Visit note: maker of heavy handling robots, selling through dealers

The customer wants a floor-standing six-axis robot arm for 1000 kg, with a gripper for car battery trays. Its dealers sell to battery and body plants, and they put up and service the robots themselves. The customer expects to sell 150 a year.

**The work**
- 1000 kg at the flange, gripper included, at 3253 mm from the swing axis to the wrist centre. Loads hang level, with the flange facing down.
- Speeds: swing 60°/s, shoulder and elbow 50°/s, wrist roll and bend 70°/s, last axis 85°/s. Swing of at least 300° in all.
- Return to a taught point within ±0.2 mm.
- First job: an empty aluminium tray of about 50 kg. Its walls measure 770 x 1370 mm. They have eight windows to grip in, two on each side. The top has a 16.3 mm hole and a matching slot, 550 mm apart. The tray must not drop if the air fails. Filled packs come later, on the plants' own tooling.

**What it must fit**
- Tool face with the pilot and 200 mm bolt circle of ISO 9409-1.
- A steel floor plate 1250 mm square, with M30 anchors.
- Three-phase motors for 480 V, fed from a separate cabinet that we do not supply. Plant air at 5 bar.
- The arm without gripper must stay under 6 t, which is what the dealers' cranes lift.
- Factory air with dust and splashes: IP54. Dealers must be able to change grease and backup cells without opening the arm.

**Money and making**
Works cost for arm and gripper should stay below 110,000 euros. The maker is an iron foundry with a machine shop. It cannot grind gear teeth, and its lathe takes shafts of about a metre. Precision drive units and motors can be bought.

## Design

**What the shoulder has to hold**

The shoulder decides this robot, so I start there. I set its axis 700 mm ahead of the swing axis, with a lower arm of 1130 mm and a forearm of 1405 mm whose line lies 225 mm below the elbow. Then 700 + 1130 + √(1405² + 225²) = 3253 mm, the reach asked for. Setting the shoulder forward shortens the lever that it carries to 2553 mm.

At full reach the payload gives 1000 × 9.81 × 2.553 = 25 kN m. I estimate 22 kN m more for the arm's own weight, so 47 kN m in all. Two 7.5 kW motors of 53 N m each, through 399:1 and at 80 % efficiency, lift with 2 × 53 × 399 × 0.8 = 33.8 kN m. Without help they fail.

A counterweight is the simple help. To give 16 kN m from 0.8 m behind the shoulder it must weigh 16,000 / (9.81 × 0.8) = 2.0 t, and that breaks the 6 t limit. A gas cylinder is light, but dealers would have to keep it charged. I choose steel springs: three nested coils in a cylinder that swings on trunnions and pulls on a pin 150 mm from the shoulder axis. Together they have about 294 N/mm. They pull 63 kN with the arm upright, where the pull has no lever, and 111 kN with the arm level. At a lever of 148 mm that is 16 kN m, which leaves 31 for the motors. I estimate the worst case at 32 kN m, near 70° from upright. That is inside 33.8, but only just.

This thin margin also settles where the wrist motors go. Three 31 kg motors out at the wrist instead of behind the elbow would add about 93 × 9.81 × 1.75 = 1.6 kN m, nearly all that is left. So they sit at the rear of the forearm and drive three concentric shafts. The 225 mm offset lets these shafts pass under the elbow's gear room, with 18 mm of iron between the room and their tunnel.

**Joints from few kinds of parts**

The cost aim pushes me to repeat parts. Swing, shoulder and elbow each have two of the same 7.5 kW motor on one central wheel. One motor of twice the torque per joint would double the load on its pinion's teeth. Shoulder and elbow share pinion, wheel and ratio. The elbow then has more torque than it needs, about 20 kN m against 33.8, and I accept that.

All six reducers are bought two-stage cycloidal units with their own main bearings. I check the motors at the speeds asked for:
- Swing: 60°/s × 176/24 × 38 gives 2790 rpm.
- Shoulder and elbow: 50°/s × 399 gives 3325 rpm, against 3500.
- Roll and bend: 70°/s × 330 gives 3850 rpm, against 4000.
- Last axis: 85°/s × 62/34 × 150 gives 3875 rpm.

Spur gears in front of the reducers cost little accuracy. A mesh has 0.15 mm of backlash. At the swing wheel that is 0.15 / 264 / 38 × 3253 = 0.05 mm at the wrist, and at the shoulder about 0.03 mm.

The shop cannot grind teeth, so case-hardened spur gears would keep their quenching distortion. I take tempered 42CrMo4, finish-hob it last, and send it out for gas nitriding, which needs no quench. The mitre gears in the wrist are small and heavily loaded, so they are case-hardened 16MnCr5 with straight teeth, set by shims and lapped in pairs.

The wrist shafts are longer than the lathe takes; the roll shaft alone is 1352 mm. Each is still one length, because a joint would cost concentricity. Their ends are milled round in V-blocks, hobbed and ground. Sintered bushes steady the inner shafts. The fastest turns at 2125 rpm, and I estimate the first whirl at 3700.

**Iron where it is stiff and hollow**

Base, turntable, side frame, lower arm, forearm, wrist body and wrist fork are sand-cast ductile iron. Welded boxes need no patterns, but each would need hours of welding and stress relief, and the customer owns a foundry. At 150 a year the patterns pay. Casting asks for 1 to 2° of draft, 4 mm of stock on machined faces, and cores that can be held and cleaned out. The gears of shoulder and elbow therefore run in small aluminium housings, machined all over inside, so that no core sand reaches them.

The lower arm is carried on both sides: by the shoulder reducer, and by a roller bearing on a pin in the side frame. The harness has to enter its hollow foot through a slot just where bending is highest. I round the slot's end to R80 and run the inner cheek out in R100. I estimate ±90 MPa there against ±145 allowable, and this needs a strain-gauge test.

Swing, shoulder and elbow end on steel stops with aluminium pads. At full speed, load and reach the swinging mass carries about 11 kJ. A 60 mm pad should take 12.5 kJ as it crushes. The pads at shoulder and elbow are only 30 mm thick, and their crash energy has still to be worked out before release.

**Cables and grease**

The cables rise through the middle of the swing reducer, in a tube with a guard of 140 mm bore. The free length is 1058 mm, so 165° of swing twists it by 156° a metre. An outside loop would drag round the base. From there the harness passes the shoulder into the hollow lower arm, and crosses the elbow in a plastic guide. Power, data and air end at outlets on the elbow. Nothing electrical passes the wrist, and the plant fits its own lines over it.

Gear rooms and reducers that need it have a nipple and an outlet plug. The backup cells sit behind a lid in the connector panel. A gasket under this panel and a gland round the trunk close the connection box.

**Holding the tray**

The gripper is a frame of 70 mm octagonal aluminium tube with holes every 25 mm, so a dealer can move clamps for another tray. A welded frame would be stiffer but fits one tray only. Eight pneumatic clamps reach into the windows and lock past centre, so they stay shut without air. Two 16 mm pins find the hole and the slot. Their noses taper to 8 mm and catch up to 4 mm of error.

**Order of assembly**

Base, swing reducer and turntable go first. The shoulder reducer gets its input wheel on the bench press, then takes the lower arm; the side frame closes the other side. The elbow follows, then the wrist shafts, the wrist and the harness. The balancer goes in with the arm upright and its springs held by three jacking screws, and comes out the same way.

**Check against the brief**
- 1000 kg at 3253 mm, flange down: to be tested. By my estimate the shoulder motors have about 5 % in hand, and an arm that comes out 8 % heavier than I reckon would use that up, so its weight and centre of gravity must first be taken from the model. With the flange pointing forward at full reach, 340 mm more lever adds 3.3 kN m and overloads the motors; that pose needs a lower rating.
- Speeds: the motors turn fast enough on all six axes. Lifting 1000 kg at full reach and 50°/s takes 31 × 0.87 = 27 kW at the shoulder, well above the two motors' continuous 15 kW. With the losses in the gears each motor must give 27 / 0.8 / 2 = 17 kW, so the shoulder needs larger ones before release, at some cost in money and weight. So does the elbow, where 20 × 0.87 / 0.8 / 2 = 11 kW falls on each motor. Speed under full load is then to be tested.
- Swing: met, 330° against 300°.
- ±0.2 mm: to be tested. The mitre gears are lapped, not ground.
- Under 6 t: met, 5300 kg.
- Floor plate and anchors: met. The foot is 1106 mm square with 33 mm holes, on a plate of 1250 mm; the connection box stands clear of the floor.
- Tool face: met, with a 125 mm pilot and a 200 mm circle.
- Tray: it fits, with the brackets 8 mm off its walls, and the clamps lock without air. Filled packs are outside this gripper's duty.
- 480 V: met. 5 bar: met as far as the elbow's outlets; the gripper works only once the plant has laid its own lines over the wrist.
- IP54: to be tested.
- Grease and cells: met, from outside.
- Works cost: not costed. Quotes for reducers and motors, with the foundry's and the shop's own costs, must be summed against the 110,000 euros before release. Repeated motors and gears, castings from the maker's own foundry and unground teeth serve it.

Three weak spots remain. With the lower arm leaning back, only the controller keeps the forearm off the balancer. A blow could break open a cylinder whose springs hold 63 kN or more, so before release a steel stop must narrow the elbow's range until the forearm clears it at every lean, at the cost of low reach behind the robot. Nitriding depends on an outside firm. The edges where milled faces run out into cast skin must be deburred by hand. The model has none of these changes yet: it still has the 7.5 kW motors at shoulder and elbow, has the forearm's block for the stop that narrows the elbow's range but not the dog that meets it, and shows those edges without deburring.

design.py (build123d, millimetres) builds the pieces and their assembly, and ends with product, the parts list, where each made piece names the folder of its shop programs. Its other words: bodies: what moves as one, the first standing still; joins: how the copies of a body hold; joints: a tree, each at 0 in the pose drawn; after: joints that move first; holds_by: the pair that keeps a setting, or hand, or load; stops: copies that meet at the end of a range; loops: pins that close a linkage; couples: gears, screws, belts and cables; springs: their two ends; order: each copy with the way it comes from, and how far; show: about six seconds of the product at work; stands: false if it is held, hung or bolted down; mounted: what a wall, door or bench holds; comes_out: pulls right out; yearly: how many are made in a year; spec: the ratings, loads, sizes and flows of such a product; drives: what moves each axis; tools: tool points with their payload; harnesses: wires and cables with their ends, holds and runs, cut to length; tolerances: datums, sizes and fits that matter, by piece. Part 1 of 6:

FILE: design.py
"""Six-axis serial-link robot, 1000 kg payload and 3253 mm reach, with a clamp gripper that holds a battery tray.

The robot's front is -x."""

import math
from bisect import bisect
from collections import namedtuple
from functools import cache
from itertools import accumulate
from math import acos, asin, atan2, ceil, copysign, cos, degrees, hypot, pi, radians, sin, sqrt, tan

from build123d import *


Cut = namedtuple("Cut", "kind name plane points d depth rough", defaults=[0])  # a machined feature; rough: the opening that is there before
Bolts = namedtuple("Bolts", "name plane points size grip length")  # plane: the joint face, looking toward the heads
Reducer = namedtuple("Reducer", "d flange spigot_d spigot body_d body carrier_d face input_d ratio kg")
Bearing = namedtuple("Bearing", "bore d width")
Key = namedtuple("Key", "width height length sunk")
Mitre = namedtuple("Mitre", "teeth front back")
Clip = namedtuple("Clip", "size groove thick slot width")  # DIN 471 on a shaft, DIN 472 in a bore
Groove = namedtuple("Groove", "d low high r", defaults=[0])
Stop = namedtuple("Stop", "inner outer half back thick")  # part of a ring about +x; its ends lie so far back from the radii at plus and minus half
WAYS = {"+X": (1, 0, 0), "-X": (-1, 0, 0), "+Y": (0, 1, 0), "-Y": (0, -1, 0), "+Z": (0, 0, 1), "-Z": (0, 0, -1)}
MIDDLE = [(0, 0)]


def facing(way, x=0, y=0, z=0):
    return Plane((x, y, z), (0, 1, 0) if way[1] == "X" else (1, 0, 0), WAYS[way])


def behind(plane, by=0):
    """The plane that looks the other way, so far behind this one."""
    return Plane(plane.origin - plane.z_dir * by, plane.x_dir, -plane.z_dir)


def polar(r, angle):
    return r * cos(radians(angle)), r * sin(radians(angle))


def ring(d, count, first=0):
    return [polar(d / 2, first + 360 * k / count) for k in range(count)]


def groups(d, middles, count, step):
    return [polar(d / 2, middle + step * (k - (count - 1) / 2)) for middle in middles for k in range(count)]


def grid(xs, ys):
    return [(x, y) for x in xs for y in ys]


def at(place, bolts):
    """A unit's bolt pattern where the unit sits."""
    return bolts._replace(plane=Plane(place.location * bolts.plane.location))


# ---- Axes
SHOULDER_X, SHOULDER_Z = -700, 900
ARM_LENGTH = 1130
ELBOW_OFFSET = 225
FOREARM_LENGTH = 1405
FLANGE_REACH = 340
LEAN = 41  # of the lower arm, backwards

# ---- Shop sizes
STOCK = 4  # on cast faces that are machined
DRAFT = 2
LEAD_IN = 0.8
EDGE_BREAK = 0.3  # on cut edges that a hand meets
FACE_CORNER = 10  # left by the mill on a pad
PLAY = 0.06  # of a spigot in its pilot
BIG_PILOT, BIG_PLAY = 630, 0.16  # above this diameter a reducer's pilot has more, H7/f7
TIGHT = 0.04  # press fits
PITCH = {3: 0.5, 4: 0.7, 5: 0.8, 6: 1, 8: 1.25, 10: 1.5, 12: 1.75, 14: 1.5, 16: 2, 20: 2.5, 56: 4, 63: 1.5}  # M14, M56 and M63 are the fine threads of the screw plugs, the balancer's rod and the cable gland
TAP_DRILL = {3: 2.5, 4: 3.3, 5: 4.2, 6: 5, 8: 6.8, 10: 8.5, 12: 10.2, 14: 12.5, 16: 14, 20: 17.5, 56: 52, 63: 61.5}
CLEARANCE = {3: 3.4, 4: 4.5, 5: 5.5, 6: 6.6, 8: 9, 10: 11, 12: 13.5, 16: 17.5, 20: 22}
HEAD = {3: 5.5, 4: 7, 5: 8.5, 6: 10, 8: 13, 10: 16, 12: 18, 16: 24, 20: 30}  # ISO 4762
SOCKET = {3: 2.5, 4: 3, 5: 4, 6: 5, 8: 6, 10: 8, 12: 10, 16: 14, 20: 17}
COUNTERBORE = {5: 10, 6: 11, 8: 15, 10: 18, 12: 20, 16: 26, 20: 33}
CORD, GLAND_WIDTH, GLAND_DEPTH = 3, 4, 2.3  # O-rings

# ---- Seals and small fittings
CARRIER_RINGS = {"J1": 590, "J2": 625, "J3": 448, "J4": 210, "J5": 195}  # bores of the O-rings that keep the grease from the outside
INNER_RINGS = {"J2": 515, "J3": 388}  # and from the hollow arm, where the carrier's screws stand in the grease
PLATE_RINGS, CHEEK_RING = {"J2": 700, "J3": 465}, 85
GASKET, GASKET_GAP = 0.5, 0.4  # free and squeezed
PLUG_D, PLUG_LENGTH, PLUG_RING, TAPER_PLUG = 14, 12, Bearing(14, 18, 1.5), 10  # DIN 908, DIN 7603, DIN 906
SCREW_RING = Bearing(10.5, 16, 1.5)  # a bonded seal, whose steel ring takes the screw's preload
EARTH_THREAD, EARTH_STUD, RING_TONGUE = 6, 16, 1

# ---- Gears, keys and bearings
MODULE, BACKLASH, PRESSURE_ANGLE = 3, 0.075, 20  # each wheel gives half of a mesh's backlash
PINION_TEETH, SWING_TEETH, INPUT_TEETH, SHAFT_TEETH, CHEEK_TEETH = 24, 176, 56, 72, 50
WRIST_PINION_TEETH = (PINION_TEETH, PINION_TEETH, 34)  # J4, J5, J6, all at one centre distance
WRIST_WHEEL_TEETH = [SHAFT_TEETH + PINION_TEETH - teeth for teeth in WRIST_PINION_TEETH]
SPLINE_MODULE, SPLINE_BACKLASH, SPLINE_RUNOUT, RUNOUT_R = 1, 0.04, 14, 3  # involute splines
MITRE_MODULE, MITRE_BACKLASH = 4, 0.1
BIG_MITRE, SMALL_MITRE = Mitre(25, 38, 60), Mitre(15, 22, 37)  # faces measured from the cone's apex
BIG_KEY, CHEEK_KEY, SMALL_KEY = Key(10, 8, 50, 5), Key(10, 8, 28, 5), Key(6, 6, 20, 3.5)  # DIN 6885 A
INPUT_KEY, SHANK_KEY = Key(18, 11, 80, 7), Key(8, 7, 32, 4)
PIVOT_BEARING = Bearing(70, 125, 38)  # BS2-2214-2RS
ROLL_BEARING = Bearing(55, 90, 18)  # 6011
BEND_BEARING = Bearing(65, 120, 38.1)  # 3213
TWIST_BEARING = Bearing(20, 47, 14)  # 6204
MITRE_BEARING = Bearing(35, 72, 17)  # 6207
CHEEK_BEARING = Bearing(100, 140, 24)  # NCF 2920
TAIL_BEARING = Bearing(12, 32, 10)  # 6201
NEEDLES = Bearing(35, 42, 20)  # HK3520
BEND_STEADY, TWIST_STEADY = Bearing(35, 41, 35), Bearing(20, 24, 25)  # sintered bushes
TUBE_SEAL, ROLL_SEAL, CHEEK_SEAL, ROD_WIPER = Bearing(170, 200, 15), Bearing(55, 72, 8), Bearing(110, 130, 12), Bearing(70, 85, 8)
BEND_SEAL = Bearing(35, 62, 7)  # in the roll reducer's hollow input, on the bend shaft: it keeps the wrist's grease out of the forearm
# DIN 988: a pack behind each mitre gear is made up to set its bearing pattern and backlash
BEND_SHIM, TWIST_SHIM, CROSS_SHIM, SHANK_SHIM = Bearing(65, 85, 1), Bearing(20, 28, 2.5), Bearing(35, 45, 1), Bearing(25, 35, 1)
MITRE_CLIP, ROLL_BORE_CLIP, TWIST_BORE_CLIP = Clip(72, 75, 2.5, 2.65, 6.4), Clip(90, 93.5, 3, 3.15, 7.6), Clip(47, 49.5, 1.75, 1.85, 4.4)
ROLL_CLIP, TWIST_CLIP = Clip(55, 52, 2, 2.15, 5), Clip(20, 19, 1.2, 1.3, 2.6)
WHEEL_CLIPS = [Clip(54, 51, 2, 2.15, 5), Clip(34, 32.3, 1.5, 1.6, 3.8), Clip(19, 18, 1.2, 1.3, 2.5)]

# ---- Servo motors: the flange lies on z = 0 and the shaft points down
MOTOR_SQUARE, MOTOR_FLANGE, MOTOR_CORNER = 174, 18, 52
MOTOR_PILOT, MOTOR_SHAFT, MOTOR_SHOULDER, MOTOR_TIP = 114.3, 35, 10, 79
MAIN_MOTOR, WRIST_MOTOR = 280, 215  # body lengths
MAIN_SOCKETS, WRIST_SOCKETS = (146, 256), (116, 176)  # out from the axis, and up from the flange
POWER_SOCKET, ENCODER_SOCKET, SOCKET_MOUTH = (-20, 46), (23, 21), 24  # M40 and M17: to the side, and across
MOTOR_BOLTS = Bolts("motor", Plane.XY, ring(200, 4, 45), 12, MOTOR_FLANGE, 30)  # their threads are blind
PINION_HUB, PINION_END, PINION_WIDTH, PINION_ROOM = 55, 80, 40, 86
WASHER_D, HUB_WASHER_D, WASHER_THICK = 45, 75, 5
WHEEL_WIDTH, WHEEL_DEPTH = 35, 77  # its far face lies so deep under the motor flanges
SWING_DROP = 15  # the swing pinions reach so much further down, round their screws, and stay above the carrier's sealing face
INPUT_D, INPUT_HUB_D, INPUT_HUB = 60, 90, 50  # the seat of the shoulder's and the elbow's wheel, and its hub toward the reducer
SHAFT_WHEEL_WIDTH, SHAFT_WHEEL_DEPTHS = 16, (80, 62, 44)  # J4, J5, J6

# ---- Cycloidal reducers, which their maker builds to order in these sizes: the case's flange stands on z = 0 and the output looks up
J1 = Reducer(880, 70, 770, 40, 770, 110, 720, 135, 240, 38, 620)
J2 = Reducer(790, 64, 690, 40, 690, 130, 640, 160, 110, 171, 490)
J3 = Reducer(550, 66, 476, 12, 476, 128, 460, 170, 100, 171, 245)
J4 = Reducer(336, 35, 280, 35, 284, 72, 270, 85, 80, 110, 56)
J5 = Reducer(360, 23, 306, 15, 314, 66, 296, 79, 60, 110, 54)
J6 = Reducer(252, 22, 200, 32, 206, 60, 190, 74, 50, 150, 27)
J1_CASE = Bolts("J1 case", Plane.XY, ring(825, 24, 7.5), 20, J1.flange, 100)
J2_CASE = Bolts("J2 case", Plane.XY, ring(740, 32), 20, J2.flange, 90)
J3_CASE = Bolts("J3 case", Plane.XY, ring(512, 32), 16, J3.flange, 90)
J4_CASE = Bolts("J4 case", Plane.XY, ring(310, 24, 7.5), 12, J4.flange, 55)
J5_CASE = Bolts("J5 case", facing("-Z", z=J5.flange), ring(337, 20), 10, J5.flange, 45)  # the heads bear on the steel flange: at 43 kN each, friction alone holds 21 kN m
J5_DOWELS = [polar(J5_CASE.points[0][0], 27)]  # the pilot centres the case, and one dowel clocks it in a slot of the fork
BEND_COVER_BOLTS = Bolts("bend cover", Plane.XY, ring(2 * J5_CASE.points[0][0], 10, 9), 6, 12, 25)  # into the case's flange
J6_CASE = Bolts("J6 case", Plane.XY, ring(230, 24, 7.5), 8, J6.flange, 35)
J1_OUTPUT = Bolts("J1 carrier", Plane.XY.offset(J1.face), [polar(325, a) for a in (2, 15, 50, 90, 130, 160, *range(170, 360, 20))], 20, 40, 70)
J2_OUTPUT = Bolts("J2 carrier", facing("-Z", z=J2.face), groups(560, (30, 150, 270), 7, 15), 20, 134, 160)
J3_OUTPUT = Bolts("J3 carrier", facing("-Z", z=J3.face), groups(420, (30, 150, 270), 6, 7.5), 16, 134, 160)
J4_OUTPUT = Bolts("J4 carrier", Plane.XY.offset(J4.face), groups(244, (60, 180, 300), 11, 9.5), 10, 24, 40)
J5_OUTPUT = Bolts("J5 carrier", Plane.XY.offset(J5.face), groups(268, (0, 108), 8, 8.5) + groups(230, (0, 108), 5, 10), 10, 19, 35)
J5_BACK = Bolts("J5 back", facing("-Z", z=J5.face), groups(164, (0,), 10, 30), 12, 62, 80)  # through the carrier, from under the bend cover
J6_OUTPUT = Bolts("J6 carrier", Plane.XY.offset(J6.face), ring(160, 12, 15), 16, 17, 40)
END_CAPS = {J2: (J2_OUTPUT, Bearing(0, 35, 8)), J3: (J3_OUTPUT, Bearing(0, 26, 6.5))}  # close the holes through which the carrier's screws go in
CARRIER_CAP = Bearing(0, 47, 7)  # closes the hole in a solid carrier through which an anvil backs the input while its gear is pressed on

# ---- Gear housings: each closes the three gears of shoulder or elbow in between motor plate and reducer, in 3 litres of grease; x runs through the motors
GEAR_HOUSING_BORE, GEAR_HOUSING_WALL, GEAR_HOUSING_RING, GEAR_HOUSING_GAP = 184, 15, 196, 0.2  # the gap is left to the reducer's back
PINION_POCKET, PINION_POCKET_DEPTH, PINION_POCKETS = 88, 76, ring(MODULE * (INPUT_TEETH + PINION_TEETH), 2)
GEAR_PORT_R, GEAR_CHANNEL = 125, (24, 12)  # wide and deep, from the bore to the nipple and to the outlet
GEAR_FLANGE, GEAR_FLANGE_THICK = [(a * x, b * y, 24) for a, b in ((1, 1), (-1, 1), (-1, -1), (1, -1)) for x, y in ((196, 62), (52, 154))[::a * b]], 20
GEAR_HOUSING_BOLTS = Bolts("gear housing", Plane.XY, [p for x, y in ((176, 54), (110, 94), (42, 136)) for p in grid((-x, x), (-y, y))], 6, 18, 30)


def motor_seats(plane, teeth, angles, spins):
    """Motors round a wheel of so many teeth, each spun so that its sockets are free."""
    return [Plane(plane.location * Pos(*polar(MODULE * (teeth + PINION_TEETH) / 2, a)) * Rot(0, 0, spin)) for a, spin in zip(angles, spins)]


def clamp_bolts(plane, bundle, grip=None, length=None):
    """A cable clamp stands on the plane, with the bundle along the plane's y."""
    return Bolts("cable clamp", plane, grid((-bundle / 2 - 11, bundle / 2 + 11), (0,)), 8, grip or bundle + 16, length or 5 * ceil((bundle + 28) / 5))


def standing(way, x, y, z, spin=0):
    return Plane(facing(way, x, y, z).location * Rot(0, 0, spin))


# ---- Harness bundles
TRUNK, ARM_BUNDLE, BRANCH, MOTOR_BUNDLE = 52, 40, 42, 36  # the clamps' sizes
INSERT_BORE = {TRUNK: 38, ARM_BUNDLE: 31, BRANCH: 34, MOTOR_BUNDLE: 29}  # of their rubber inserts
CLAMP_POST, POST_STUD, POST_HOLE = 65, 14, 20
MOTOR_NAMES = ["J1A", "J1B", "J2A", "J2B", "J3A", "J3B", "J4", "J5", "J6"]
BACKUP_GROUPS = [MOTOR_NAMES[:4], MOTOR_NAMES[4:]]  # encoders that share a socket

# ---- Base
BASE_HALF, BASE_CORNER, BASE_FOOT, BASE_TOP = 553, 396, 44, 293
DRUM_R, DRUM_INSIDE, BASE_HOLLOW_R, BASE_FLOOR = 510, 462, 466, (92, 122)
ANCHOR_D, ANCHOR_SEAT, ANCHORS = 33, 62, grid((-490, 490), (-372, 372)) + grid((-372, 372), (-490, 490))  # for M30 with an ISO 7089 washer
J1_SEAT = facing("+Z", z=170)
TUBE_BORE, TUBE_SEAT_D, TUBE_FLANGE_D, TUBE_TOP = 156, 166, 206, 400
TUBE_BOLTS = Bolts("cable tube", facing("+Z", z=116), ring(190, 6, 15), 6, 6, 16)
GUARD_BORE, GUARD_SPIGOT, GUARD_LIP = 140, 16, 12  # plastic rings in the tube's mouths
# The connection box is cast with the base. A gasket under the panel and a gland round the trunk close it to IP54.
BOX_FRONT, BOX_BACK, BOX_HALF, BOX_LOW, BOX_TOP, SHEET = 685, 370, 325, 15, 207, 4
BOX_WALL, BOX_RIM, BOX_RIM_DEPTH = 12, 18, 24
PANEL_GASKET_THICK, PANEL_GAP = 2, 1.6  # free and squeezed
PANEL, BOX_FACE = facing("+X", x=BOX_FRONT), facing("+X", x=BOX_FRONT - SHEET - PANEL_GAP)
PANEL_COLUMNS = [k * (BOX_HALF - BOX_RIM / 2) / 4 for k in range(-4, 5)]
PANEL_BOLTS = Bolts("panel", BOX_FACE, grid(PANEL_COLUMNS, (BOX_LOW + BOX_RIM / 2, BOX_TOP - BOX_RIM / 2)) + grid(PANEL_COLUMNS[::8], (125,)), 6, SHEET + PANEL_GAP, 16)
TRUNK_SEAT, TRUNK_THREAD, TRUNK_THREAD_LENGTH, TRUNK_WAY = facing("+X", DRUM_R + 2, 0, 76), 63, 10, 56  # of the gland, EN 60423
TRUNK_GLAND = (68, 40)  # across flats, high
PORT_LABEL, PORT_LABEL_SEAT = (42, 10, 1), facing("+X", BOX_FRONT, 261, 184)
TALL_SOCKET, SHORT_SOCKET, SOCKET_WIDTH = 140, 93, 43  # heavy-duty housings 24B and 10B
TALL_SOCKETS = [Pos(y, 100) for y in (-282, -224, -166, -108)]
SHORT_SOCKETS = [Pos(-50, 76), Pos(8, 76), Pos(171, 70) * Rot(0, 0, 90), Pos(265, 90) * Rot(0, 0, 90)]
AIR_PORTS, AIR_PORT_D = [(232, 152), (290, 152)], 20
BATTERY_BOLTS, BATTERY_LID = Bolts("battery case", facing("+X", BOX_FRONT - SHEET, 95, 131), grid((-44, 44), (0,)), 4, SHEET, 12), 72
PANEL_EARTH = facing("-X", BOX_FRONT, -137, 178)
BASE_EARTH = Bolts("earth", facing("+X", 626, -270, 177), MIDDLE, EARTH_THREAD, RING_TONGUE, 10)
BOARD_SIZE, BOARD_THICK, BOARD_HOLES, STANDOFF, STANDOFF_D = (84, 44), 1.6, grid((-37, 37), (-17, 17)), 10, 4.2
BOARD_SEAT = facing("-X", BOX_FRONT - STANDOFF, -22, 158)
BASE_NIPPLE = facing("-Y", -20, -545, 104)

# ---- Stop ring
SWING_FOOT, SWING_SLOT, SLOT_PLAY = (60, 280), 40, 0.2  # the swing stop's foot lies in a gap of the ring and so deep in a slot of the base, whose ends take the blow
STOP_RING = Stop(470, 536, 180, SWING_FOOT[1] / 2 + 1, 25)
RING_BOLTS = Bolts("stop ring", Plane.XY, [polar(487, a) for a in (-160, *range(-135, 136, 30), 160)], 10, 14, 30)
STOP_HOLES = groups(1032, (0,), 55, 6)

# ---- End stops: just past each end of its range a dog meets an aluminium pad, which bears the drive's peak and is crushed in a crash
CRUSH_PAD, OVERRUN = (35, 30, 30), 1  # along the radius, along the axis, thick; degrees
SWING_RANGE, SHOULDER_RANGE, ELBOW_RANGE = [-165, 165], [LEAN - 42, LEAN + 103], [-52, 208]
SWING_DOG = 35  # half the width of the turntable's dog at its foot
# At full reach, load and speed the arm and its rotors carry 11 kJ. Crushed by 32 mm a swing pad has taken 12.5, and presses with 585 kN: 150 MPa of shear in the stop, 280 MPa on the slot's end
SWING_PAD = (*CRUSH_PAD[:2], 60)
SWING_STOP = Stop(STOP_RING.inner, STOP_RING.inner + SWING_FOOT[0], 14.7, SWING_DOG + SWING_PAD[2], 30)
SWING_STOP_SEAT = standing("+Z", 0, 0, BASE_TOP + STOP_RING.thick, 180)
SWING_STOP_BOLTS = Bolts("swing stop", facing("+Z", STOP_RING.inner + SWING_FOOT[0] / 2, 0, -STOP_RING.thick - SWING_SLOT), grid((0,), (-115, -70, 70, 115)), 20, 44, 80)
J2_STRIKER, J2_DOG = Stop(348, 392, 25, CRUSH_PAD[2], 60), Stop(348, 392, 14, 0, 60)
J3_STRIKER, J3_DOG = Stop(241, 280, 28, CRUSH_PAD[2], 50), Stop(241, 280, 21, 0, 50)
CASE_STEP = 360 / len(J2_CASE.points)
J2_STRIKER_ANGLE, J3_STRIKER_ANGLE = 10.5 * CASE_STEP, 21.5 * CASE_STEP  # each lies on its reducer's flange, under four longer screws
J2_STRIKER_BOLTS, J3_STRIKER_BOLTS = (Bolts("striker", Plane.XY, groups(2 * case.points[0][0], (0,), 4, CASE_STEP), case.size, stop.thick, case.length + stop.thick)
                                      for case, stop in ((J2_CASE, J2_STRIKER), (J3_CASE, J3_STRIKER)))
J2_DOG_ANGLES = [J2_STRIKER_ANGLE + side * (J2_STRIKER.half + J2_DOG.half + OVERRUN) - end for side, end in zip((1, -1), SHOULDER_RANGE)]
J3_DOG_ANGLE = J3_STRIKER_ANGLE + ELBOW_RANGE[0] - (J3_STRIKER.half + J3_DOG.half + OVERRUN)  # one dog serves both ends
J2_DOG_BOLTS, J3_DOG_BOLTS = (Bolts("dog", Plane.XY, groups(d, (0,), count, step), 16, grip, grip + 22) for d, count, step, grip in ((740, 5, 5, 43), (524, 4, 9, 33)))

# ---- Balancer: its origin lies between the trunnions and +x points to its rear
BALANCER_Y, TRUNNION_X, TRUNNION_Z, TRUNNION_HALF = -165, 143, 765, 267
CRANK = 150  # from the shoulder axis to the rod's pin
CRANK_ANGLE = degrees(atan2(TRUNNION_Z - SHOULDER_Z, TRUNNION_X - SHOULDER_X))  # no moment with the arm upright
CRANK_PIN = polar(CRANK, CRANK_ANGLE)
PIN_X, PIN_Z = SHOULDER_X + polar(CRANK, CRANK_ANGLE - LEAN)[0], SHOULDER_Z + polar(CRANK, CRANK_ANGLE - LEAN)[1]
SHELL_R, SHELL_WALL, SHELL_FRONT, SHELL_DOME, SHELL_END, SHELL_MOUTH = 226, 32, -320, 305, 450, 376
SHELL_FEET, SHELL_FOOT, SHELL_SOLE = grid((273,), (-80, 80)), (104, 36), 245
COVER_THICK, COVER_BOSS, COVER_SPIGOT, COVER_PLAY = 55, 84, 6, 0.3
BUSH_D, BUSH_END, BUSH_FLANGE = ROD_WIPER.d, 60, 10  # between the bush's end and the wiper the rod runs through grease
COVER_BOLTS = Bolts("balancer cover", Plane.XY, ring(410, 12, 15), 16, 24, 50)
CAP_D, CAP_THICK = 200, 6
CAP_BOLTS = Bolts("balancer cap", Plane.XY, ring(176, 6), 6, CAP_THICK, 16)
ROD_D, ROD_LENGTH, ROD_THREAD, ROD_ENDS = 70, 876, 56, (70, 80)  # both threads are tightened to 2000 N m, with threadlocker
ROD_RELIEF, ROD_RELIEF_R, ROD_FLATS, ROD_FLAT_ENDS = 14, 3, 60, (16, 52)  # DIN 76; for the spanner
ROD_PLAY = 0.15  # the bush closes by half of this as it is pressed in
ROD_NUT = (85, 45)  # across flats, high
EYE_D, EYE_THICK, EYE_REACH, EYE_RELIEF, EYE_NECK = 170, 80, 190, 9, 45
PLATE_D, PLATE_THICK, SPRING_GUIDE, SPRING_PLAY = 340, 30, 10, 6
# Outside, wire, active coils, free length of the outer, the inner and the core spring, wound right, left and right-handed.
# From upright to level the corrected shear in each rises by 295 MPa; at the end of the range it is 720, 760 and 780
SPRINGS = [(366, 45, 7.25, 880), (262, 32, 10, 880), (184, 22, 13.75, 870)]
SPRING_SPIGOTS = [outer - 2 * wire - SPRING_PLAY for outer, wire, *_ in SPRINGS]  # steps on the cover and the plate centre each spring at both ends
SPRING_STEPS = len(SPRINGS) * SPRING_GUIDE
JACK_THREADS = ring(174, 3, 30)  # under the cap: three M16 screws hold the springs while the balancer is fitted or taken off
EYE_X = -hypot(TRUNNION_X - PIN_X, TRUNNION_Z - PIN_Z)
PLATE_X = EYE_X + EYE_REACH + ROD_LENGTH
SPRING_ENDS = [(SHELL_FRONT + COVER_SPIGOT + step, PLATE_X - step) for step in range(0, SPRING_STEPS, SPRING_GUIDE)]
SPRINGS_FITTED = [high - low for low, high in SPRING_ENDS]

# ---- Turntable and side frame
TABLE_SEAT = J1_SEAT.offset(J1.face)
TABLE_PILOT, TABLE_FOOT_R, TUB_FLOOR, DECK, TUB_TOP, TUB_FLARE = 8, 466, 347, 392, 520, 350
TUB_LOW = [(450, -430, 380), (450, 450, 440), (-450, 450, 440), (-450, -186, 420), (-206, -430, 380)]
TUB_HIGH = [(458, -510, 260), (458, 458, 440), (-720, 458, 250), (-720, -130, 150), (-400, -510, 100)]
WELL_LOW = [(420, -395, 350), (420, 420, 400), (-400, 420, 400), (-400, -170, 380), (-190, -395, 350)]
WELL_WIDE = [(426, -452, 266), (426, 426, 410), (-588, 426, 280), (-588, -130, 200), (-324, -452, 160)]  # under the rim
WELL_HIGH = [(420, -378, 200), (420, 420, 400), (-650, 420, 220), (-650, -110, 130), (-420, -378, 90)]
TUB_RIM = [(-430, 530), (-340, 490, 200), (-290, 470, 100), (-165, 408, 240), (-30, 480, 100), (60, 480, 100), (150, 530)]  # lowered under the balancer
REAR_RIM = [(-370, 530), (-290, 464, 100), (-165, 398, 240), (-30, 472, 100), (40, 530)]  # lower still where the balancer's dome dips
UPRIGHT = [(-262, 342), (-262, 1060, 40), (-490, 1328, 300), (-1128, 1328, 428), (-1128, 585, 420), (-332, 342)]
UPRIGHT_Y, MOTOR_PLATE_THICK = (180, 335), 25
POST, POST_THICK = [(-235, 340), (415, 340), (415, 470), (222, 700, 200), (215, 841, 70), (71, 841, 70), (62, 715, 150), (-235, 400)], 58  # the far trunnion's wall bridges the swing wheel's room
J2_SEAT = facing("-Y", SHOULDER_X, UPRIGHT_Y[0], SHOULDER_Z)
J2_PLATE = facing("+Y", SHOULDER_X, UPRIGHT_Y[1], SHOULDER_Z)
J2_PLATE_D, J2_MOTOR_ANGLES = 784, (20, 200)
J2_PLATE_BOLTS = Bolts("shoulder motor plate", Plane.XY, ring(740, 12, 15), 12, MOTOR_PLATE_THICK, 45)
J2_DOWELS, DOWEL_D, DOWEL_LENGTH = ring(740, 2), 10, 24
DOWEL_FLOAT = 2  # along a dowel's slot
J1_MOTOR_PAD, J1_MOTOR_ANGLES, J1_MOTOR_SPINS = facing("+Z", z=420), (72, 108), (0, 0)  # their sockets look outward
J1_MOTORS = motor_seats(J1_MOTOR_PAD, SWING_TEETH, J1_MOTOR_ANGLES, J1_MOTOR_SPINS)
SWING_WHEEL_BORE, SWING_WHEEL_HOLES, SWING_WHEEL_HOLE = 190, ring(375, 6), 100
SWING_WHEEL_BOLTS = Bolts("swing wheel", Plane.XY, ring(215, 8), 10, 24, 40)
FRAME_Y = (-510, -450)
FRAME = [(-340, 516), (-455, 528, 80), (-678, 596, 60), (-850, 950, 100), (-667, 1027, 200), (-455, 1076, 50), (-300, 972, 400), (-120, 868, 400), (60, 838, 300), (215, 842, 30), (215, 666, 30), (178, 604, 40), (275, 516)]
FRAME_WINDOW = [(-520, 982, 40), (-628, 890, 60), (-586, 803, 200), (-385, 565, 160), (-13, 565, 14), (-28, 645, 20), (-111, 677, 200), (-308, 814, 400)]
FRAME_TOE = [(150, 502), (346, 502), (338, 536, 10), (184, 626), (150, 626)]
FRAME_POCKETS = [[(-450, 572, 8), (-660, 622, 40), (-742, 792, 14), (-618, 792, 20)],
                 [(-452, 1030, 10), (-480, 992, 10), (-290, 840, 300), (-98, 703, 100), (0, 664, 30), (18, 596, 16), (140, 596, 16), (150, 684, 16), (70, 700, 30), (60, 810, 16), (-128, 842, 300), (-314, 948, 300)]]
FRAME_BOLTS = Bolts("side frame", facing("+Z", z=TUB_TOP), grid((-300, -230, -160, -20, 50, 120, 230), (-414,)), 20, 40, 70)
FRAME_DOWELS = grid((-90, 175), (-414,))
FRAME_LEDGE, FRAME_LEDGE_X = -378, (-340, 270)  # the rim is widened to here under the frame's foot
FRAME_MARK_SEAT = facing("+Z", -634, -490, 1096)  # the shoulder's index
PIN_SHANK_D, PIN_SHANK, PIN_FLANGE, PIVOT_SEAT = 80, 82, 12, PIVOT_BEARING.bore - TIGHT / 2  # the pins slide into the inner rings
PULLER_THREAD, PULLER_DEPTH = 16, 30
SHOULDER_CAP, TRUNNION_CAP = 150, 120
SHOULDER_PIN_BOLTS = Bolts("shoulder pin", Plane.XY, ring(120, 6), 8, 4, 20)
TRUNNION_BOLTS = Bolts("trunnion pin", Plane.XY, ring(100, 6), 8, 4, 20)
SHOULDER_PIN_SEAT = facing("-Y", SHOULDER_X, BALANCER_Y - TRUNNION_HALF - PIN_SHANK, SHOULDER_Z)
TRUNNION_SEATS = [facing(way, TRUNNION_X, BALANCER_Y + side * (TRUNNION_HALF + PIN_SHANK), TRUNNION_Z) for way, side in (("-Y", -1), ("+Y", 1))]
# The robot is lifted by transport brackets on four pads, two on each side of its centre of gravity
FORK_FACES, FORK_PADS, FORK_PAD_SIZE = [facing(way, y=side * 492, z=428) for way, side in (("-Y", -1), ("+Y", 1))], [(-160, 0), (228, 0)], (124, 88)
TABLE_CLAMP = clamp_bolts(standing("+Z", -185, -140, 448, 127), TRUNK)
RIM_CLAMP = clamp_bolts(standing("+Z", -420, -325, TUB_TOP, 90), ARM_BUNDLE)
DECK_CLAMP = clamp_bolts(standing("+Z", -240, 90, 405, -15), BRANCH)
SHOULDER_CLAMP = clamp_bolts(standing("+Z", 320, 40, MOTOR_PLATE_THICK, -25), MOTOR_BUNDLE)  # on the shoulder motor plate

# ---- Lower arm: its origin lies on the shoulder axis and z runs to the elbow
ARM_ROWS = [(-140, -400, -130, 60, 60, 3), (-90, -418, -110, 150, 150, 3), (20, -424, -100, 200, 200, 3.5), (170, -424, -100, 206, 206, 3.5),
            (290, -423, -130, 186, 186, 3.5), (410, -422, -192, 174, 174, 3.5), (620, -420, -205, 182, 182, 3.5), (850, -414, -215, 196, 196, 3.5),
            (ARM_LENGTH, -404, -258, 198, 198, 3.5)]
ARM_WALL, FOOT_MOUTH = 27, 500
FOOT_ROWS = [(-260, -110, 400, 150, 150, 2), (-180, -128, 402, 205, 205, 2), (-110, -200, 398, 258, 258, 2), (-50, -300, 392, 322, 322, 2), (-8, -380, 380, 380, 380, 2)]
FOOT_ROOM_ROWS = [(-246, -80, 356, 116), (-180, -95, 372, 162), (-110, -156, 372, 218), (-50, -246, 364, 280), (-24, -292, 358, 312)]
ARM_ROOM_ROWS = [(-108, -378, -140, 80), (-60, -392, -134, 132), (20, -396, -129, 158), (170, -396, -129, 163), (290, -395, -164, 143), (410, -394, -226, 132), (620, -392, -238, 140), (800, -387, -252, 151),
                 (880, -385, -280, 160), (1080, -378, -292, 150)]
FOOT_R, FOOT_FACE, HEAD_R, HEAD_FACE, HEAD_RECESS, HEAD_BORE_R, HEAD_END = 392, 28, 282, -205, 25, 190, -420
HEAD_LUGS = [polar(HEAD_R - 4, a) for a in (20, 160)]  # for mastering
ROD_SLOT, CABLE_SLOT = (-215, -115), (-375, -275)
# The arm's whole bending moment passes the end of the cable slot, so the slot and the inner cheek run into its side walls with large radii
CABLE_SLOT_ENDS, CABLE_SLOT_R, CABLE_SLOT_DEPTH, CHEEK_SADDLE_R = (-180, 175), 80, 165, 100
INNER_CHEEK_HALF = [(240, -160), (240, 300), (144, 300), (166, 170, CHEEK_SADDLE_R)]
CRANK_SEAT = facing("-Y", CRANK_PIN[0], CABLE_SLOT[1], CRANK_PIN[1])
CRANK_CAP, CRANK_TIP_D, CRANK_DEPTH = 100, 60, 205
CRANK_BOLTS = Bolts("crank pin", Plane.XY, ring(89, 4, 45), 5, 4, 16)
CRANK_SHANK_D, CRANK_SEAT_LENGTH = 76, 62
ARM_PAD_FACE, ARM_PADS, ARM_PAD_SIZE = facing("-Y", y=-436, z=311), grid((-32, 32), (0,)), (102, 76)
ARM_CLAMP = clamp_bolts(facing("-Y", y=-372, z=333), ARM_BUNDLE, 55, 110)  # from outside, through the wall and the near half into the far one, which they draw shut
UPPER_CLAMP = clamp_bolts(facing("-Y", x=-45, y=-362, z=740), ARM_BUNDLE, 40, 90)
RUB_SEAT, RUB_PLATE = facing("-Y", y=-412, z=ARM_LENGTH), [(-160, -196, 6), (-80, -302, 20), (-8, -294, 6), (-8, -262, 6), (-54, -250, 30), (-140, -180, 6)]  # under the cable guide's bow
RUB_BOLTS = Bolts("rub plate", Plane.XY, [(-72, -283), (-28, -278)], 8, SHEET, 16)

# ---- Forearm: its origin lies on the elbow axis and x runs to the wrist
HOUSING_Y = (-70, 95)
J3_SEAT, J3_PLATE = facing("-Y", y=HOUSING_Y[0]), facing("+Y", y=HOUSING_Y[1])
J4_BACK = 374  # from the wrist centre to the forearm's tip
TIP = FOREARM_LENGTH - J4_BACK
J4_SEAT = facing("+X", x=TIP, z=-ELBOW_OFFSET)
HOUSING = [(-294, -250), (-294, 294, 292), (115, 294, 290), (292, 128, 60), (305, 104, 20), (362, 108, 30), (600, -82), (600, -250)]
TUBE_ROWS = [(-250, -426, -200, 110, 76, 3), (-40, -452, -170, 140, 78, 3), (90, -445, -130, 155, 80, 2.8), (260, -398, -70, 170, 130, 2.3),
             (450, -392, -52, 172, 168, 2), (750, -395, -55, 170, 170, 2), (TIP + STOCK, -394, -56, 169, 169, 2)]
TUBE_WALL = 27
UNDER_PADS = (555, 705, 950)
GEARBOX = [(-181, -428, 20), (0, -435), (181, -428, 20), (223, -250, 60), (220, -67, 20), (0, -60), (-110, -130, 80), (-181, -250, 60)]
GEAR_ROOM = [(-157, -404, 30), (157, -404, 30), (198, -250, 40), (196, -98, 25), (0, -97, 200), (-92, -141, 80), (-157, -256, 40)]
GEARBOX_X, GEAR_ROOM_X = (-338, -243), -260
J3_PLATE_D, J3_MOTOR_ANGLES, J3_ROOM_R, J3_ROOM_FLOOR = 524, (0, 180), 228, -173
J3_PLATE_BOLTS = Bolts("elbow motor plate", Plane.XY, ring(494, 12, 15), 10, MOTOR_PLATE_THICK, 40)
J3_DOWELS = ring(494, 2)
WRIST_PLATE = facing("-X", x=GEARBOX_X[0], z=-ELBOW_OFFSET)
WRIST_MOTOR_ANGLES, WRIST_MOTOR_SPINS = (128.5, 51.5, -27.5), (180, -90, -90)
WRIST_PLATE_BOLTS = Bolts("wrist motor plate", Plane.XY, [(-89, 193), (89, 193), (-169, 113), (189, 113), (209, -66), (128, -146), (-10, -140), (-122, -55)], 8, 14, 25)
WRIST_DOWELS = [(-60, -114), (-150, -4)]
ROLL_BEARING_SEAT, SHAFT_WAY = facing("-X", x=GEAR_ROOM_X, z=-ELBOW_OFFSET), 60
ROLL_BEARING_X = (GEAR_ROOM_X + 8, GEAR_ROOM_X + 8 + ROLL_BEARING.width)
STOP_BLOCK_SIZE, STOP_BLOCK_SEAT = (72, 168, 64), facing("-Y", 330, HOUSING_Y[0], 18)  # for the optional dog that narrows the elbow's range
STOP_BLOCK_BOLTS = Bolts("elbow stop", Plane.XY, grid((-8,), (-56, 56)), 16, STOP_BLOCK_SIZE[2], 90)
ELBOW_BOX_SEAT, ELBOW_PAD = facing("-Y", 452, -178, -240), (172, 156)
ELBOW_BOX = [(-70, 0), (72, 0), (72, 74), (4, 142), (-70, 68)]  # along the forearm, and out from it
ELBOW_BOX_HALF, ELBOW_BOX_WALL, ELBOW_FLANGE = 56, 6, 10
LIMITER_D, LIMITER_FLANGE = 9, 16  # steel sleeves take the screws' preload off the nylon
ELBOW_BOX_BOLTS = Bolts("elbow box", Plane.XY, grid((-55, 55), (-67, 67)), 6, ELBOW_FLANGE + 1.5, 20)
GUIDE_D, GUIDE_WALL, GUIDE_SOCKET, GUIDE_RUN, GUIDE_R, GUIDE_BEND, GUIDE_TAIL = 70, 3, 40, 335, 212, 128, 40
GUIDE_RISE, GUIDE_TWIST = 6, 54
GUIDE_MOUTH = Pos(-33, 0, 105) * Rot(0, -45, 0) * Rot(-GUIDE_RISE, 0, 0)  # on the elbow box; the guide leaves along z
BRIDGE_CLAMP = clamp_bolts(facing("+Z", 455, 6, -168), ARM_BUNDLE)  # holds the harness off the shafts
FOREARM_CLAMP = clamp_bolts(standing("+Z", 130, 165, MOTOR_PLATE_THICK, 90), ARM_BUNDLE)  # on the elbow motor plate
WRIST_CLAMP = clamp_bolts(standing("+Z", -80, 165, MOTOR_PLATE_THICK, 90), MOTOR_BUNDLE)
OUTLET_SEAT, OUTLET_SIZE, AIR_OUTLETS = facing("+Z", 0, 240, MOTOR_PLATE_THICK), (76, 45, 115), grid((-18, 18), (93,))
TOOL_SOCKET, TOOL_SOCKET_D = (0, 62), 16  # brings 24 V and the IO-Link line out for the tool
OUTLET_BOLTS = Bolts("outlet bracket", Plane.XY, grid((-22, 22), (-32,)), 6, SHEET, 12)

# ---- Wrist: its origin is the wrist centre
WRIST_ROOT = facing("+X", x=-J4_BACK)
ROOT_R, ROOT_X = 148, (-297, -265)
NECK_ROWS = [(-270, -106, 106, 106, 106, 2), (-250, -95, 95, 90, 90, 2), (-215, -88, 88, 76, 76, 2), (-120, -88, 88, 75, 75, 2), (-20, -90, 90, 76, 76, 2)]
BARREL_R, DISC_R, DISC_Y = 96, 163, (62, 87)
CHEEK_R, CHEEK_Y = 180, (97, 137)
J5_SEAT = facing("-Y", y=CHEEK_Y[1] + J5.flange)
FORK_R, FORK_DEPTH = 150, 232
J6_SEAT = facing("-Z", z=-FORK_DEPTH)
CROSS_DROP = MODULE * CHEEK_TEETH  # from the bend axis to the second mitre shaft
CASE_SEAT, CASE_THICK, CASE_FLOOR, CASE_ROOM_D, LID_THICK = facing("-Y", y=-132), 48, 16, 162, 10
CASE_OUTLINE = [(-113, 122, 70), (113, 122, 70), (93, -246, 70), (-93, -246, 70)]
CASE_BOSS_D, CASE_BOSS = 184, 25  # round the cheek bearing and its seal
CASE_BOLTS = Bolts("gear case", Plane.XY, grid((-52, 52), (34 - CROSS_DROP, -34 - CROSS_DROP)), 10, 7, 30)  # their heads stand in the grease, on bonded seals
CASE_DOWEL, CASE_DOWELS, CASE_DOWEL_OUT = 16, grid((-64, 64), (-CROSS_DROP,)), 10  # the case is the fork's second leg, and these take its load
CASE_DOWEL_POSITION = 0.02  # the zone of their holes' axes
LID_BOLTS = Bolts("gear cover", Plane.XY, [(side * x, y) for x, y in ((50, 106), (98, 57), (93, -27), (88, -99), (82, -190), (52, -225)) for side in (-1, 1)], 5, 4, 16)
MITRE_SEATS, MITRE_SHAFT_END, CHEEK_GEAR = (62, 107), 159, (152, 176)  # out from the middle
MITRE_SHOULDER_D, HUB_D, SHANK_D, SHANK_LENGTH = 44, 45, 25, 40
BEND_SEAT, BEND_GEAR_END, TWIST_SEAT = 70, 130, 48  # back from the wrist centre
BEND_RELIEF = 111  # bored round the bend drive gear's teeth
SLEEVE_D, SLEEVE_BORE = 122, 110
# The roll, bend and twist shafts and their wheels are measured along the forearm from the elbow
SHAFTS = [(ROLL_BEARING.bore + TIGHT / 2, BEND_STEADY.d), (NEEDLES.bore, TWIST_STEADY.d), (TWIST_BEARING.bore + 0.012, 0)]  # outside and inside; each is one length, the tubes honed to H8, the twist shaft k6
SPLINE_TEETH, SHAFT_EDGE = (52, 32, 17), 0.4
WHEEL_RIMS = [(end - SHAFT_WHEEL_WIDTH, end) for depth in SHAFT_WHEEL_DEPTHS for end in [GEARBOX_X[0] - MOTOR_PLATE_THICK + depth]]
WHEEL_HUBS = [(-286, ROLL_BEARING_X[0]), (-309, -295), WHEEL_RIMS[2]]
BEND_PILOT = 102  # back from the wrist centre: the bend shaft is pressed into its gear up to here
SPLINES = [[(-291, -265), (TIP - 20, TIP + 30)], [(-313, -290), (FOREARM_LENGTH - BEND_PILOT + SPLINE_RUNOUT, FOREARM_LENGTH - 66)], [(-339, -314)]]
TWIST_TAIL, TWIST_TIP, FRONT_KEY = -355, FOREARM_LENGTH - SMALL_MITRE.front - 1, 12
TAIL_DEPTH, TAIL_RELIEF = 16.5, 4.5  # the twist shaft's tail slides 2.9 in its bearing before the fillet begins: 1 for the sizes' scatter, and 1.2 for 60 K
TIP_WASHER_D, TIP_WASHER_THICK, KEYWAY_R = 30, 4, 0.3
TIP_BOLT = Bolts("tip", Plane.XY.offset(TWIST_TIP), MIDDLE, 6, TIP_WASHER_THICK + 1, 16)  # draws the twist drive gear, its shims and its bearing against the circlip
BEND_STEADY_X, TWIST_STEADY_X = (480,), (210, 770)  # with these the shafts would first whirl at 3700 rpm; the fastest turns at 2125
NAMEPLATE, NAMEPLATE_SEAT = (55, 30, 1), Plane(Rot(0, 0, -15) * Pos(143, 0, -184) * Rot(0, 58, 0) * Rot(0, 0, 90))
TAB_SIZE, TAB_SEAT = (56, 50, 8), facing("-Y", -296, -145, 0)
TAB_BOLTS = Bolts("index tab", Plane.XY, grid((19,), (-11, 11)), 5, 2, 10)
TOOL_D, TOOL_PILOT, TOOL_CIRCLE, TOOL_DOWEL = 290, 125, 200, 12  # pilot and circle of ISO 9409-1-200
MARK_SIZE, MARK_SEAT = (20, 26, 2), facing("-Y", y=-124, z=60)  # the twist axis's index
MARK_BOLTS = Bolts("index mark", Plane.XY, grid((0,), (-7, 7)), 3, MARK_SIZE[2], 8)

# ---- Gripper: its origin is the middle of the tool face
ADAPTER_SIZE = (460, 620, 25)
RECESS_D, RECESS = 370, 2  # the flange's seat in the adapter plate
ADAPTER_Z = RECESS - ADAPTER_SIZE[2]
TOOL_BOLTS = Bolts("tool", facing("-Z"), [polar(TOOL_CIRCLE / 2, a) for a in range(0, 360, 30) if a % 180], 16, -ADAPTER_Z, 45)
BEAM, BEAM_BORE, BEAM_PITCH, BEAM_HOLE = 70, 46, 25, 9
BEAM_Z = ADAPTER_Z - BEAM / 2
LONG_BEAM, LONG_X, END_Y, INNER_Y = 1380, 350, 650, 275
CROSS_BEAM = 2 * LONG_X - BEAM
ADAPTER_BOLTS = Bolts("adapter", facing("-Z", z=ADAPTER_Z), grid((-200, -150, 0, 150, 200), (-INNER_Y, INNER_Y)), 8, BEAM, 90)
JOINT_PLATE, JOINT_THICK = [(18, -42, 6), (18, 42, 6), (-20, 42, 10), (-116, 15, 6), (-116, -15, 6), (-20, -42, 10)], 10
JOINT_BOLTS = Bolts("beam joint", Plane.XY.offset(JOINT_THICK), [(0, -25), (0, 25), (-50, 0), (-100, 0)], 8, BEAM + JOINT_THICK, 90)
STATIONS = [(-162.5, -END_Y, -90), (162.5, -END_Y, -90), (LONG_X, -487.5, 0), (LONG_X, 487.5, 0), (112.5, END_Y, 90), (-112.5, END_Y, 90), (-LONG_X, 487.5, 180), (-LONG_X, -487.5, 180)]
CLAMP_BACK, CLAMP_PIVOT, CLAMP_OPEN = 116, (140, -125), 32  # from the beam's axis
CYLINDER_FACE, CYLINDER_PORTS, SENSOR_SOCKET = CLAMP_BACK + 87, (18, 140), (234, 0, -22)  # the lower port opens the clamp, the upper shuts it
ELBOW_MOUTH = (CYLINDER_FACE + 7, 14)  # of the push-in elbow in each port
BRACKET_BOLTS = Bolts("bracket", facing("-X", x=BEAM / 2), grid((-62.5, 62.5), (0,)), 8, BEAM, 85)
POWER_CLAMP_BOLTS = Bolts("power clamp", facing("-X", x=CLAMP_BACK), grid((0,), (50, 85)), 10, 40, 55)
VALVE_SIZE, VALVE_PORTS, PORT_PITCH = (200, 70, 45), (-60, -20, 20, 60), 12  # for each clamp a sensor socket between two air ports
VALVE_LINKS, LINK_BOSS = {"bus": 25, "air": -25}, 4  # an M12 socket and a push-in port, in the end and in both sides; spare ones come capped
LINK_SEATS = {(name, side): facing(way, *((along, side * VALVE_SIZE[1] / 2) if side else (VALVE_SIZE[0] / 2, along)), 32) for name, along in VALVE_LINKS.items() for way, side in (("-Y", -1), ("+X", 0), ("+Y", 1))}
VALVE_SEATS = [facing("-Z", y=y, z=ADAPTER_Z) for y in (-175, 175)]
VALVE_BOLTS = Bolts("valve", Plane.XY, grid((-90, 90), (0,)), 5, VALVE_SIZE[2], 55)
TRAY_PLAY = 8  # below the beams the brackets stand so far off the tray's wall
LOCATOR, LOCATOR_SHANK, LOCATOR_PLAY, LOCATOR_X = (16, 24), (JOINT_BOLTS.size, JOINT_THICK - 0.5), 0.3, -25  # across, long: two pins with a cone find a hole and a slot of the tray
TRAY_HALF, TRAY_RIM, TRAY_Z = (385, 685), (422, 755), (-272, -265, -140)


# ---------------------------------------------------------------- ways of building
def rounded(corners):
    """Corners (x, y) or (x, y, radius) as (entry, middle, exit, radius); a clockwise arc has a negative radius."""
    out = []
    for before, corner, after in zip([corners[-1], *corners], corners, [*corners[1:], corners[0]]):
        here, r = Vector(*corner[:2]), corner[2] if len(corner) > 2 else 0
        a, b = (Vector(*before[:2]) - here).normalized(), (Vector(*after[:2]) - here).normalized()
        half = acos(max(-1, a.dot(b))) / 2
        middle = here + (a + b).normalized() * (r / sin(half) - r) if r else here
        out.append((here + a * (r / tan(half)), middle, here + b * (r / tan(half)), copysign(r, -a.cross(b).Z)))
    return out

def outline(corners, plane=Plane.XY):
    path, edges = rounded(corners), []
    for (start, middle, end, r), following in zip(path, [*path[1:], path[0]]):
        edges += [Edge.make_three_point_arc(start, middle, end)] if r else []
        edges += [Edge.make_line(end, following[0])] if (following[0] - end).length > 1e-6 else []
    return plane * Face(Wire(edges))


def oblong(width, height, r=0, x=0, y=0):
    return [(x + a * width / 2, y + b * height / 2, r) for a, b in ((-1, -1), (1, -1), (1, 1), (-1, 1))]


def octagon(across, corner):
    a, b = across / 2, across / 2 - corner
    return [(a, -b), (a, b), (b, a), (-b, a), (-a, b), (-a, -b), (-b, -a), (b, -a)]


def sector(stop):
    corners = []
    for r, side in ((stop.outer, -1), (stop.inner, 1)):
        angle = stop.half - degrees(asin(stop.back / r))
        arcs = ceil(angle / 60)
        corners += [polar(r, side * angle), *((*polar(r / cos(radians(angle / arcs)), side * angle * (1 - (2 * k + 1) / arcs)), r) for k in range(arcs)), polar(r, -side * angle)]
    return corners


def inset(corners, by):
    """The outline moved inward all round."""
    turn = copysign(1, sum(a[0] * b[1] - a[1] * b[0] for a, b in zip(corners, [*corners[1:], corners[0]])))
    out = []
    for before, corner, after in zip([corners[-1], *corners], corners, [*corners[1:], corners[0]]):
        here, r = Vector(*corner[:2]), corner[2] if len(corner) > 2 else 0
        a, b = (here - Vector(*before[:2])).normalized(), (Vector(*after[:2]) - here).normalized()
        moved = here + Vector(-a.Y - b.Y, a.X + b.X) * (turn * by / (1 + a.dot(b)))
        out.append((moved.X, moved.Y, r and max(r - copysign(1, turn * a.cross(b).Z) * by, 1)))
    return out


def prism(corners, plane, height):
    return Solid.extrude(outline(corners, plane), plane.z_dir * height)


def stack(layers, plane=Plane.XY):
    """A solid that runs straight from each (corners, height) to the next."""
    return Solid.make_loft([outline(corners, plane.offset(height)).outer_wire() for corners, height in layers], ruled=True)


def drafted(corners, plane, up, down=0, edge=0, draft=DRAFT):
    """A cast slab, widest on the plane, with its edges broken."""
    def side(height, way):
        lean = height * tan(radians(draft))
        steps = [(lean, height - abs(edge)), (lean + 0.3 * edge, height - 0.3 * abs(edge)), (lean + edge, height)] if edge else [(lean, height)]
        return [(inset(corners, by), way * z) for by, z in steps] if height else []
    return stack([*side(down, -1)[::-1], (corners, 0), *side(up, 1)], plane)


def turned(profile, plane=Plane.XY):
    """Corners (radius, height) revolved about the plane's normal."""
    return Solid.revolve(outline(profile, Plane(plane.origin, plane.x_dir, -plane.y_dir)), 360, Axis(plane.origin, plane.z_dir))


def barrel(d, low, high, plane=Plane.XY):
    return Solid.make_cylinder(d / 2, high - low, plane.offset(low))


def section(x, y0, y1, below, above, power):
    """A superellipse across x whose halves lean in from the parting z = 0 by the draft."""
    y, half, edges = (y0 + y1) / 2, (y1 - y0) / 2, []
    for high in (above, -below):
        lean = tan(radians(DRAFT)) * abs(high)
        turns = [k * pi / 200 for k in range(201)]
        rise = [sin(t) ** (2 / power) if 0 < k < 200 else 0 for k, t in enumerate(turns)]
        fine = [(y + (half - lean * r * (1 - r / 2)) * copysign(abs(cos(t)) ** (2 / power), cos(t)), high * r) for t, r in zip(turns, rise)]
        run = [0, *accumulate(hypot(b[0] - a[0], b[1] - a[1]) for a, b in zip(fine, fine[1:]))]
        spots = [(bisect(run, run[-1] * k / 12) - 1, run[-1] * k / 12) for k in range(1, 12)]
        points = [fine[0], *([u + (v - u) * (s - run[i]) / (run[i + 1] - run[i]) for u, v in zip(fine[i], fine[i + 1])] for i, s in spots), fine[-1]]
        ways = [Vector(0, -lean, way * high).normalized() * (run[-1] / 12) for way in (1, -1)]
        edges.append(Edge.make_spline([Vector(x, *p) for p in points], ways, parameters=list(range(13)), scale=False))
    return Wire(edges)


def sculpted(rows, plane, wall=0, count=16):
    """A smooth body along the plane's x through rows (x, y0, y1, below, above, fullness); with a wall, the room in it."""
    rows = [(x, y0 + wall, y1 - wall, below - wall, above - wall, n) for x, y0, y1, below, above, n in rows]
    steps = [hypot(b[0] - a[0], max(abs(v - u) for u, v in zip(a[1:5], b[1:5]))) for a, b in zip(rows, rows[1:])]
    rates = [[(v - u) / h for u, v in zip(a, b)] for a, b, h in zip(rows, rows[1:], steps)]
    slopes = [rates[0], *([2 * p * q / (p + q) if p * q > 0 else 0 for p, q in zip(a, b)] for a, b in zip(rates, rates[1:])), rates[-1]]
    marks, wires = [0, *accumulate(steps)], []
    for s in (marks[-1] * i / (count - 1) for i in range(count)):
        k = min(bisect(marks, s), len(steps)) - 1
        t, h = (s - marks[k]) / steps[k], steps[k]
        row = [(1 + 2 * t) * (1 - t) ** 2 * a + t * (1 - t) ** 2 * h * p + t * t * (3 - 2 * t) * b + t * t * (t - 1) * h * q for a, b, p, q in zip(rows[k], rows[k + 1], slopes[k], slopes[k + 1])]
        wires.append(plane * section(*row))
    return Solid.make_loft(wires)


def faced(name, plane, d, opening=0, points=MIDDLE):
    """A round (d) or oblong (width, height) face, milled down to the plane."""
    return Cut("face", name, plane, points, d, STOCK + 0.5, opening)


def sealed_seat(name, plane, d, depth, rough):
    """A pilot bore with a gland for an O-ring at its mouth."""
    return [Cut("bore", f"{name} gland", plane, MIDDLE, d + 2 * GLAND_WIDTH, GLAND_DEPTH, rough), Cut("seat", f"{name} pilot", plane.offset(-GLAND_DEPTH), MIDDLE, d, depth - GLAND_DEPTH, rough)]


def ring_groove(name, plane, bore):
    return Cut("ring", f"{name} O-ring groove", plane, MIDDLE, bore + CORD, GLAND_DEPTH)


def carrier_seat(axis, plane, d, depth, rough):
    """A pilot for a reducer's carrier, with the grooves for its O-rings in the floor."""
    return [Cut("seat", f"{axis} carrier pilot", plane, MIDDLE, d, depth, rough), *(ring_groove(axis, plane.offset(-depth), rings[axis]) for rings in (CARRIER_RINGS, INNER_RINGS) if axis in rings)]


def tapped(bolts, through=0):
    return Cut("tap", f"{bolts.name} threads", bolts.plane, bolts.points, bolts.size, ceil(max(through, bolts.length - bolts.grip) + 2 * PITCH[bolts.size]))


def cleared(bolts, sunk=0):
    """Clearance holes, and counterbores that rise so far above the heads' seats."""
    top = bolts.plane.offset(bolts.grip)
    spots = [Cut("spot", f"{bolts.name} counterbores", top, bolts.points, COUNTERBORE[bolts.size], sunk)] if sunk else []
    return [*spots, Cut("drill", f"{bolts.name} holes", top, bolts.points, CLEARANCE[bolts.size], bolts.grip + 1)]


def doweled(plane, points, depth=DOWEL_LENGTH / 2 + 1, d=DOWEL_D):
    return Cut("ream", "dowel holes", plane, points, d, depth)


def mouths(cut, through=0):
    """The broken edges of these holes, or of their far ends so deep under them."""
    far = {"plane": behind(cut.plane, through), "points": [(x, -y) for x, y in cut.points]} if through else {}
    return cut._replace(kind="mouth", name=f"{cut.name}, break the edge", depth=EDGE_BREAK, **far)


def slotted(plane, point, depth=DOWEL_LENGTH / 2 + 1, d=DOWEL_D, centre=(0, 0)):
    """A dowel's slot that points at what centres the piece: its flanks clock the piece, and its length takes up the scatter of the distance."""
    seat = Plane(plane.location * Pos(*point) * Rot(0, 0, degrees(atan2(point[1] - centre[1], point[0] - centre[0]))))
    return Cut("fit", "dowel slot", seat, MIDDLE, (d + DOWEL_FLOAT, d, d / 2), depth)


def located(plane, points, depth=DOWEL_LENGTH / 2 + 1, d=DOWEL_D):
    """A reamed hole for the first of two dowels, and a slot for the second."""
    return [doweled(plane, points[:1], depth, d), slotted(plane, points[1], depth - 0.5, d, points[0])]


def greased(plane, depth, point=(0, 0)):
    return [Cut("tap", "grease nipple", plane, [point], 6, 8), Cut("drill", "grease way", plane, [point], TAP_DRILL[6], depth)]


def plugged(plane, depth, point=(0, 0)):
    """The outlet, which is open while new grease drives the old out."""
    return [Cut("tap", "grease outlet", plane, [point], PLUG_D, PLUG_LENGTH + 3), *[Cut("drill", "outlet way", plane, [point], TAP_DRILL[PLUG_D], depth)] * (depth > PLUG_LENGTH + 3)]


def pivot_pocket(plane):
    """Cored under a pivot bearing's seat; what the mill leaves of it clears the inner ring."""
    return turned([(0, STOCK + 1), (PIVOT_BEARING.d / 2 - STOCK, STOCK + 1), (PIVOT_BEARING.d / 2 - STOCK - 2, -PIVOT_BEARING.width - 5, 3), (0, -PIVOT_BEARING.width - 5)], plane)


def pivot_cuts(name, plane):
    return [faced(f"{name} boss", plane, 172, 112), Cut("seat", f"{name} bearing seat", plane, MIDDLE, PIVOT_BEARING.d - TIGHT, PIVOT_BEARING.width, 112)]


def motor_cuts(seats, depth, rough):
    return [cut for seat in seats for cut in (*sealed_seat("motor", seat, MOTOR_PILOT, depth, rough), tapped(at(seat, MOTOR_BOLTS)))]


def pilot_hole(cut):
    """Diameter and depth of the drill that goes before a tap or reamer."""
    return (TAP_DRILL[cut.d], cut.depth + ceil(2 * PITCH[cut.d])) if cut.kind == "tap" else (cut.d - 0.2, cut.depth + 0.5)
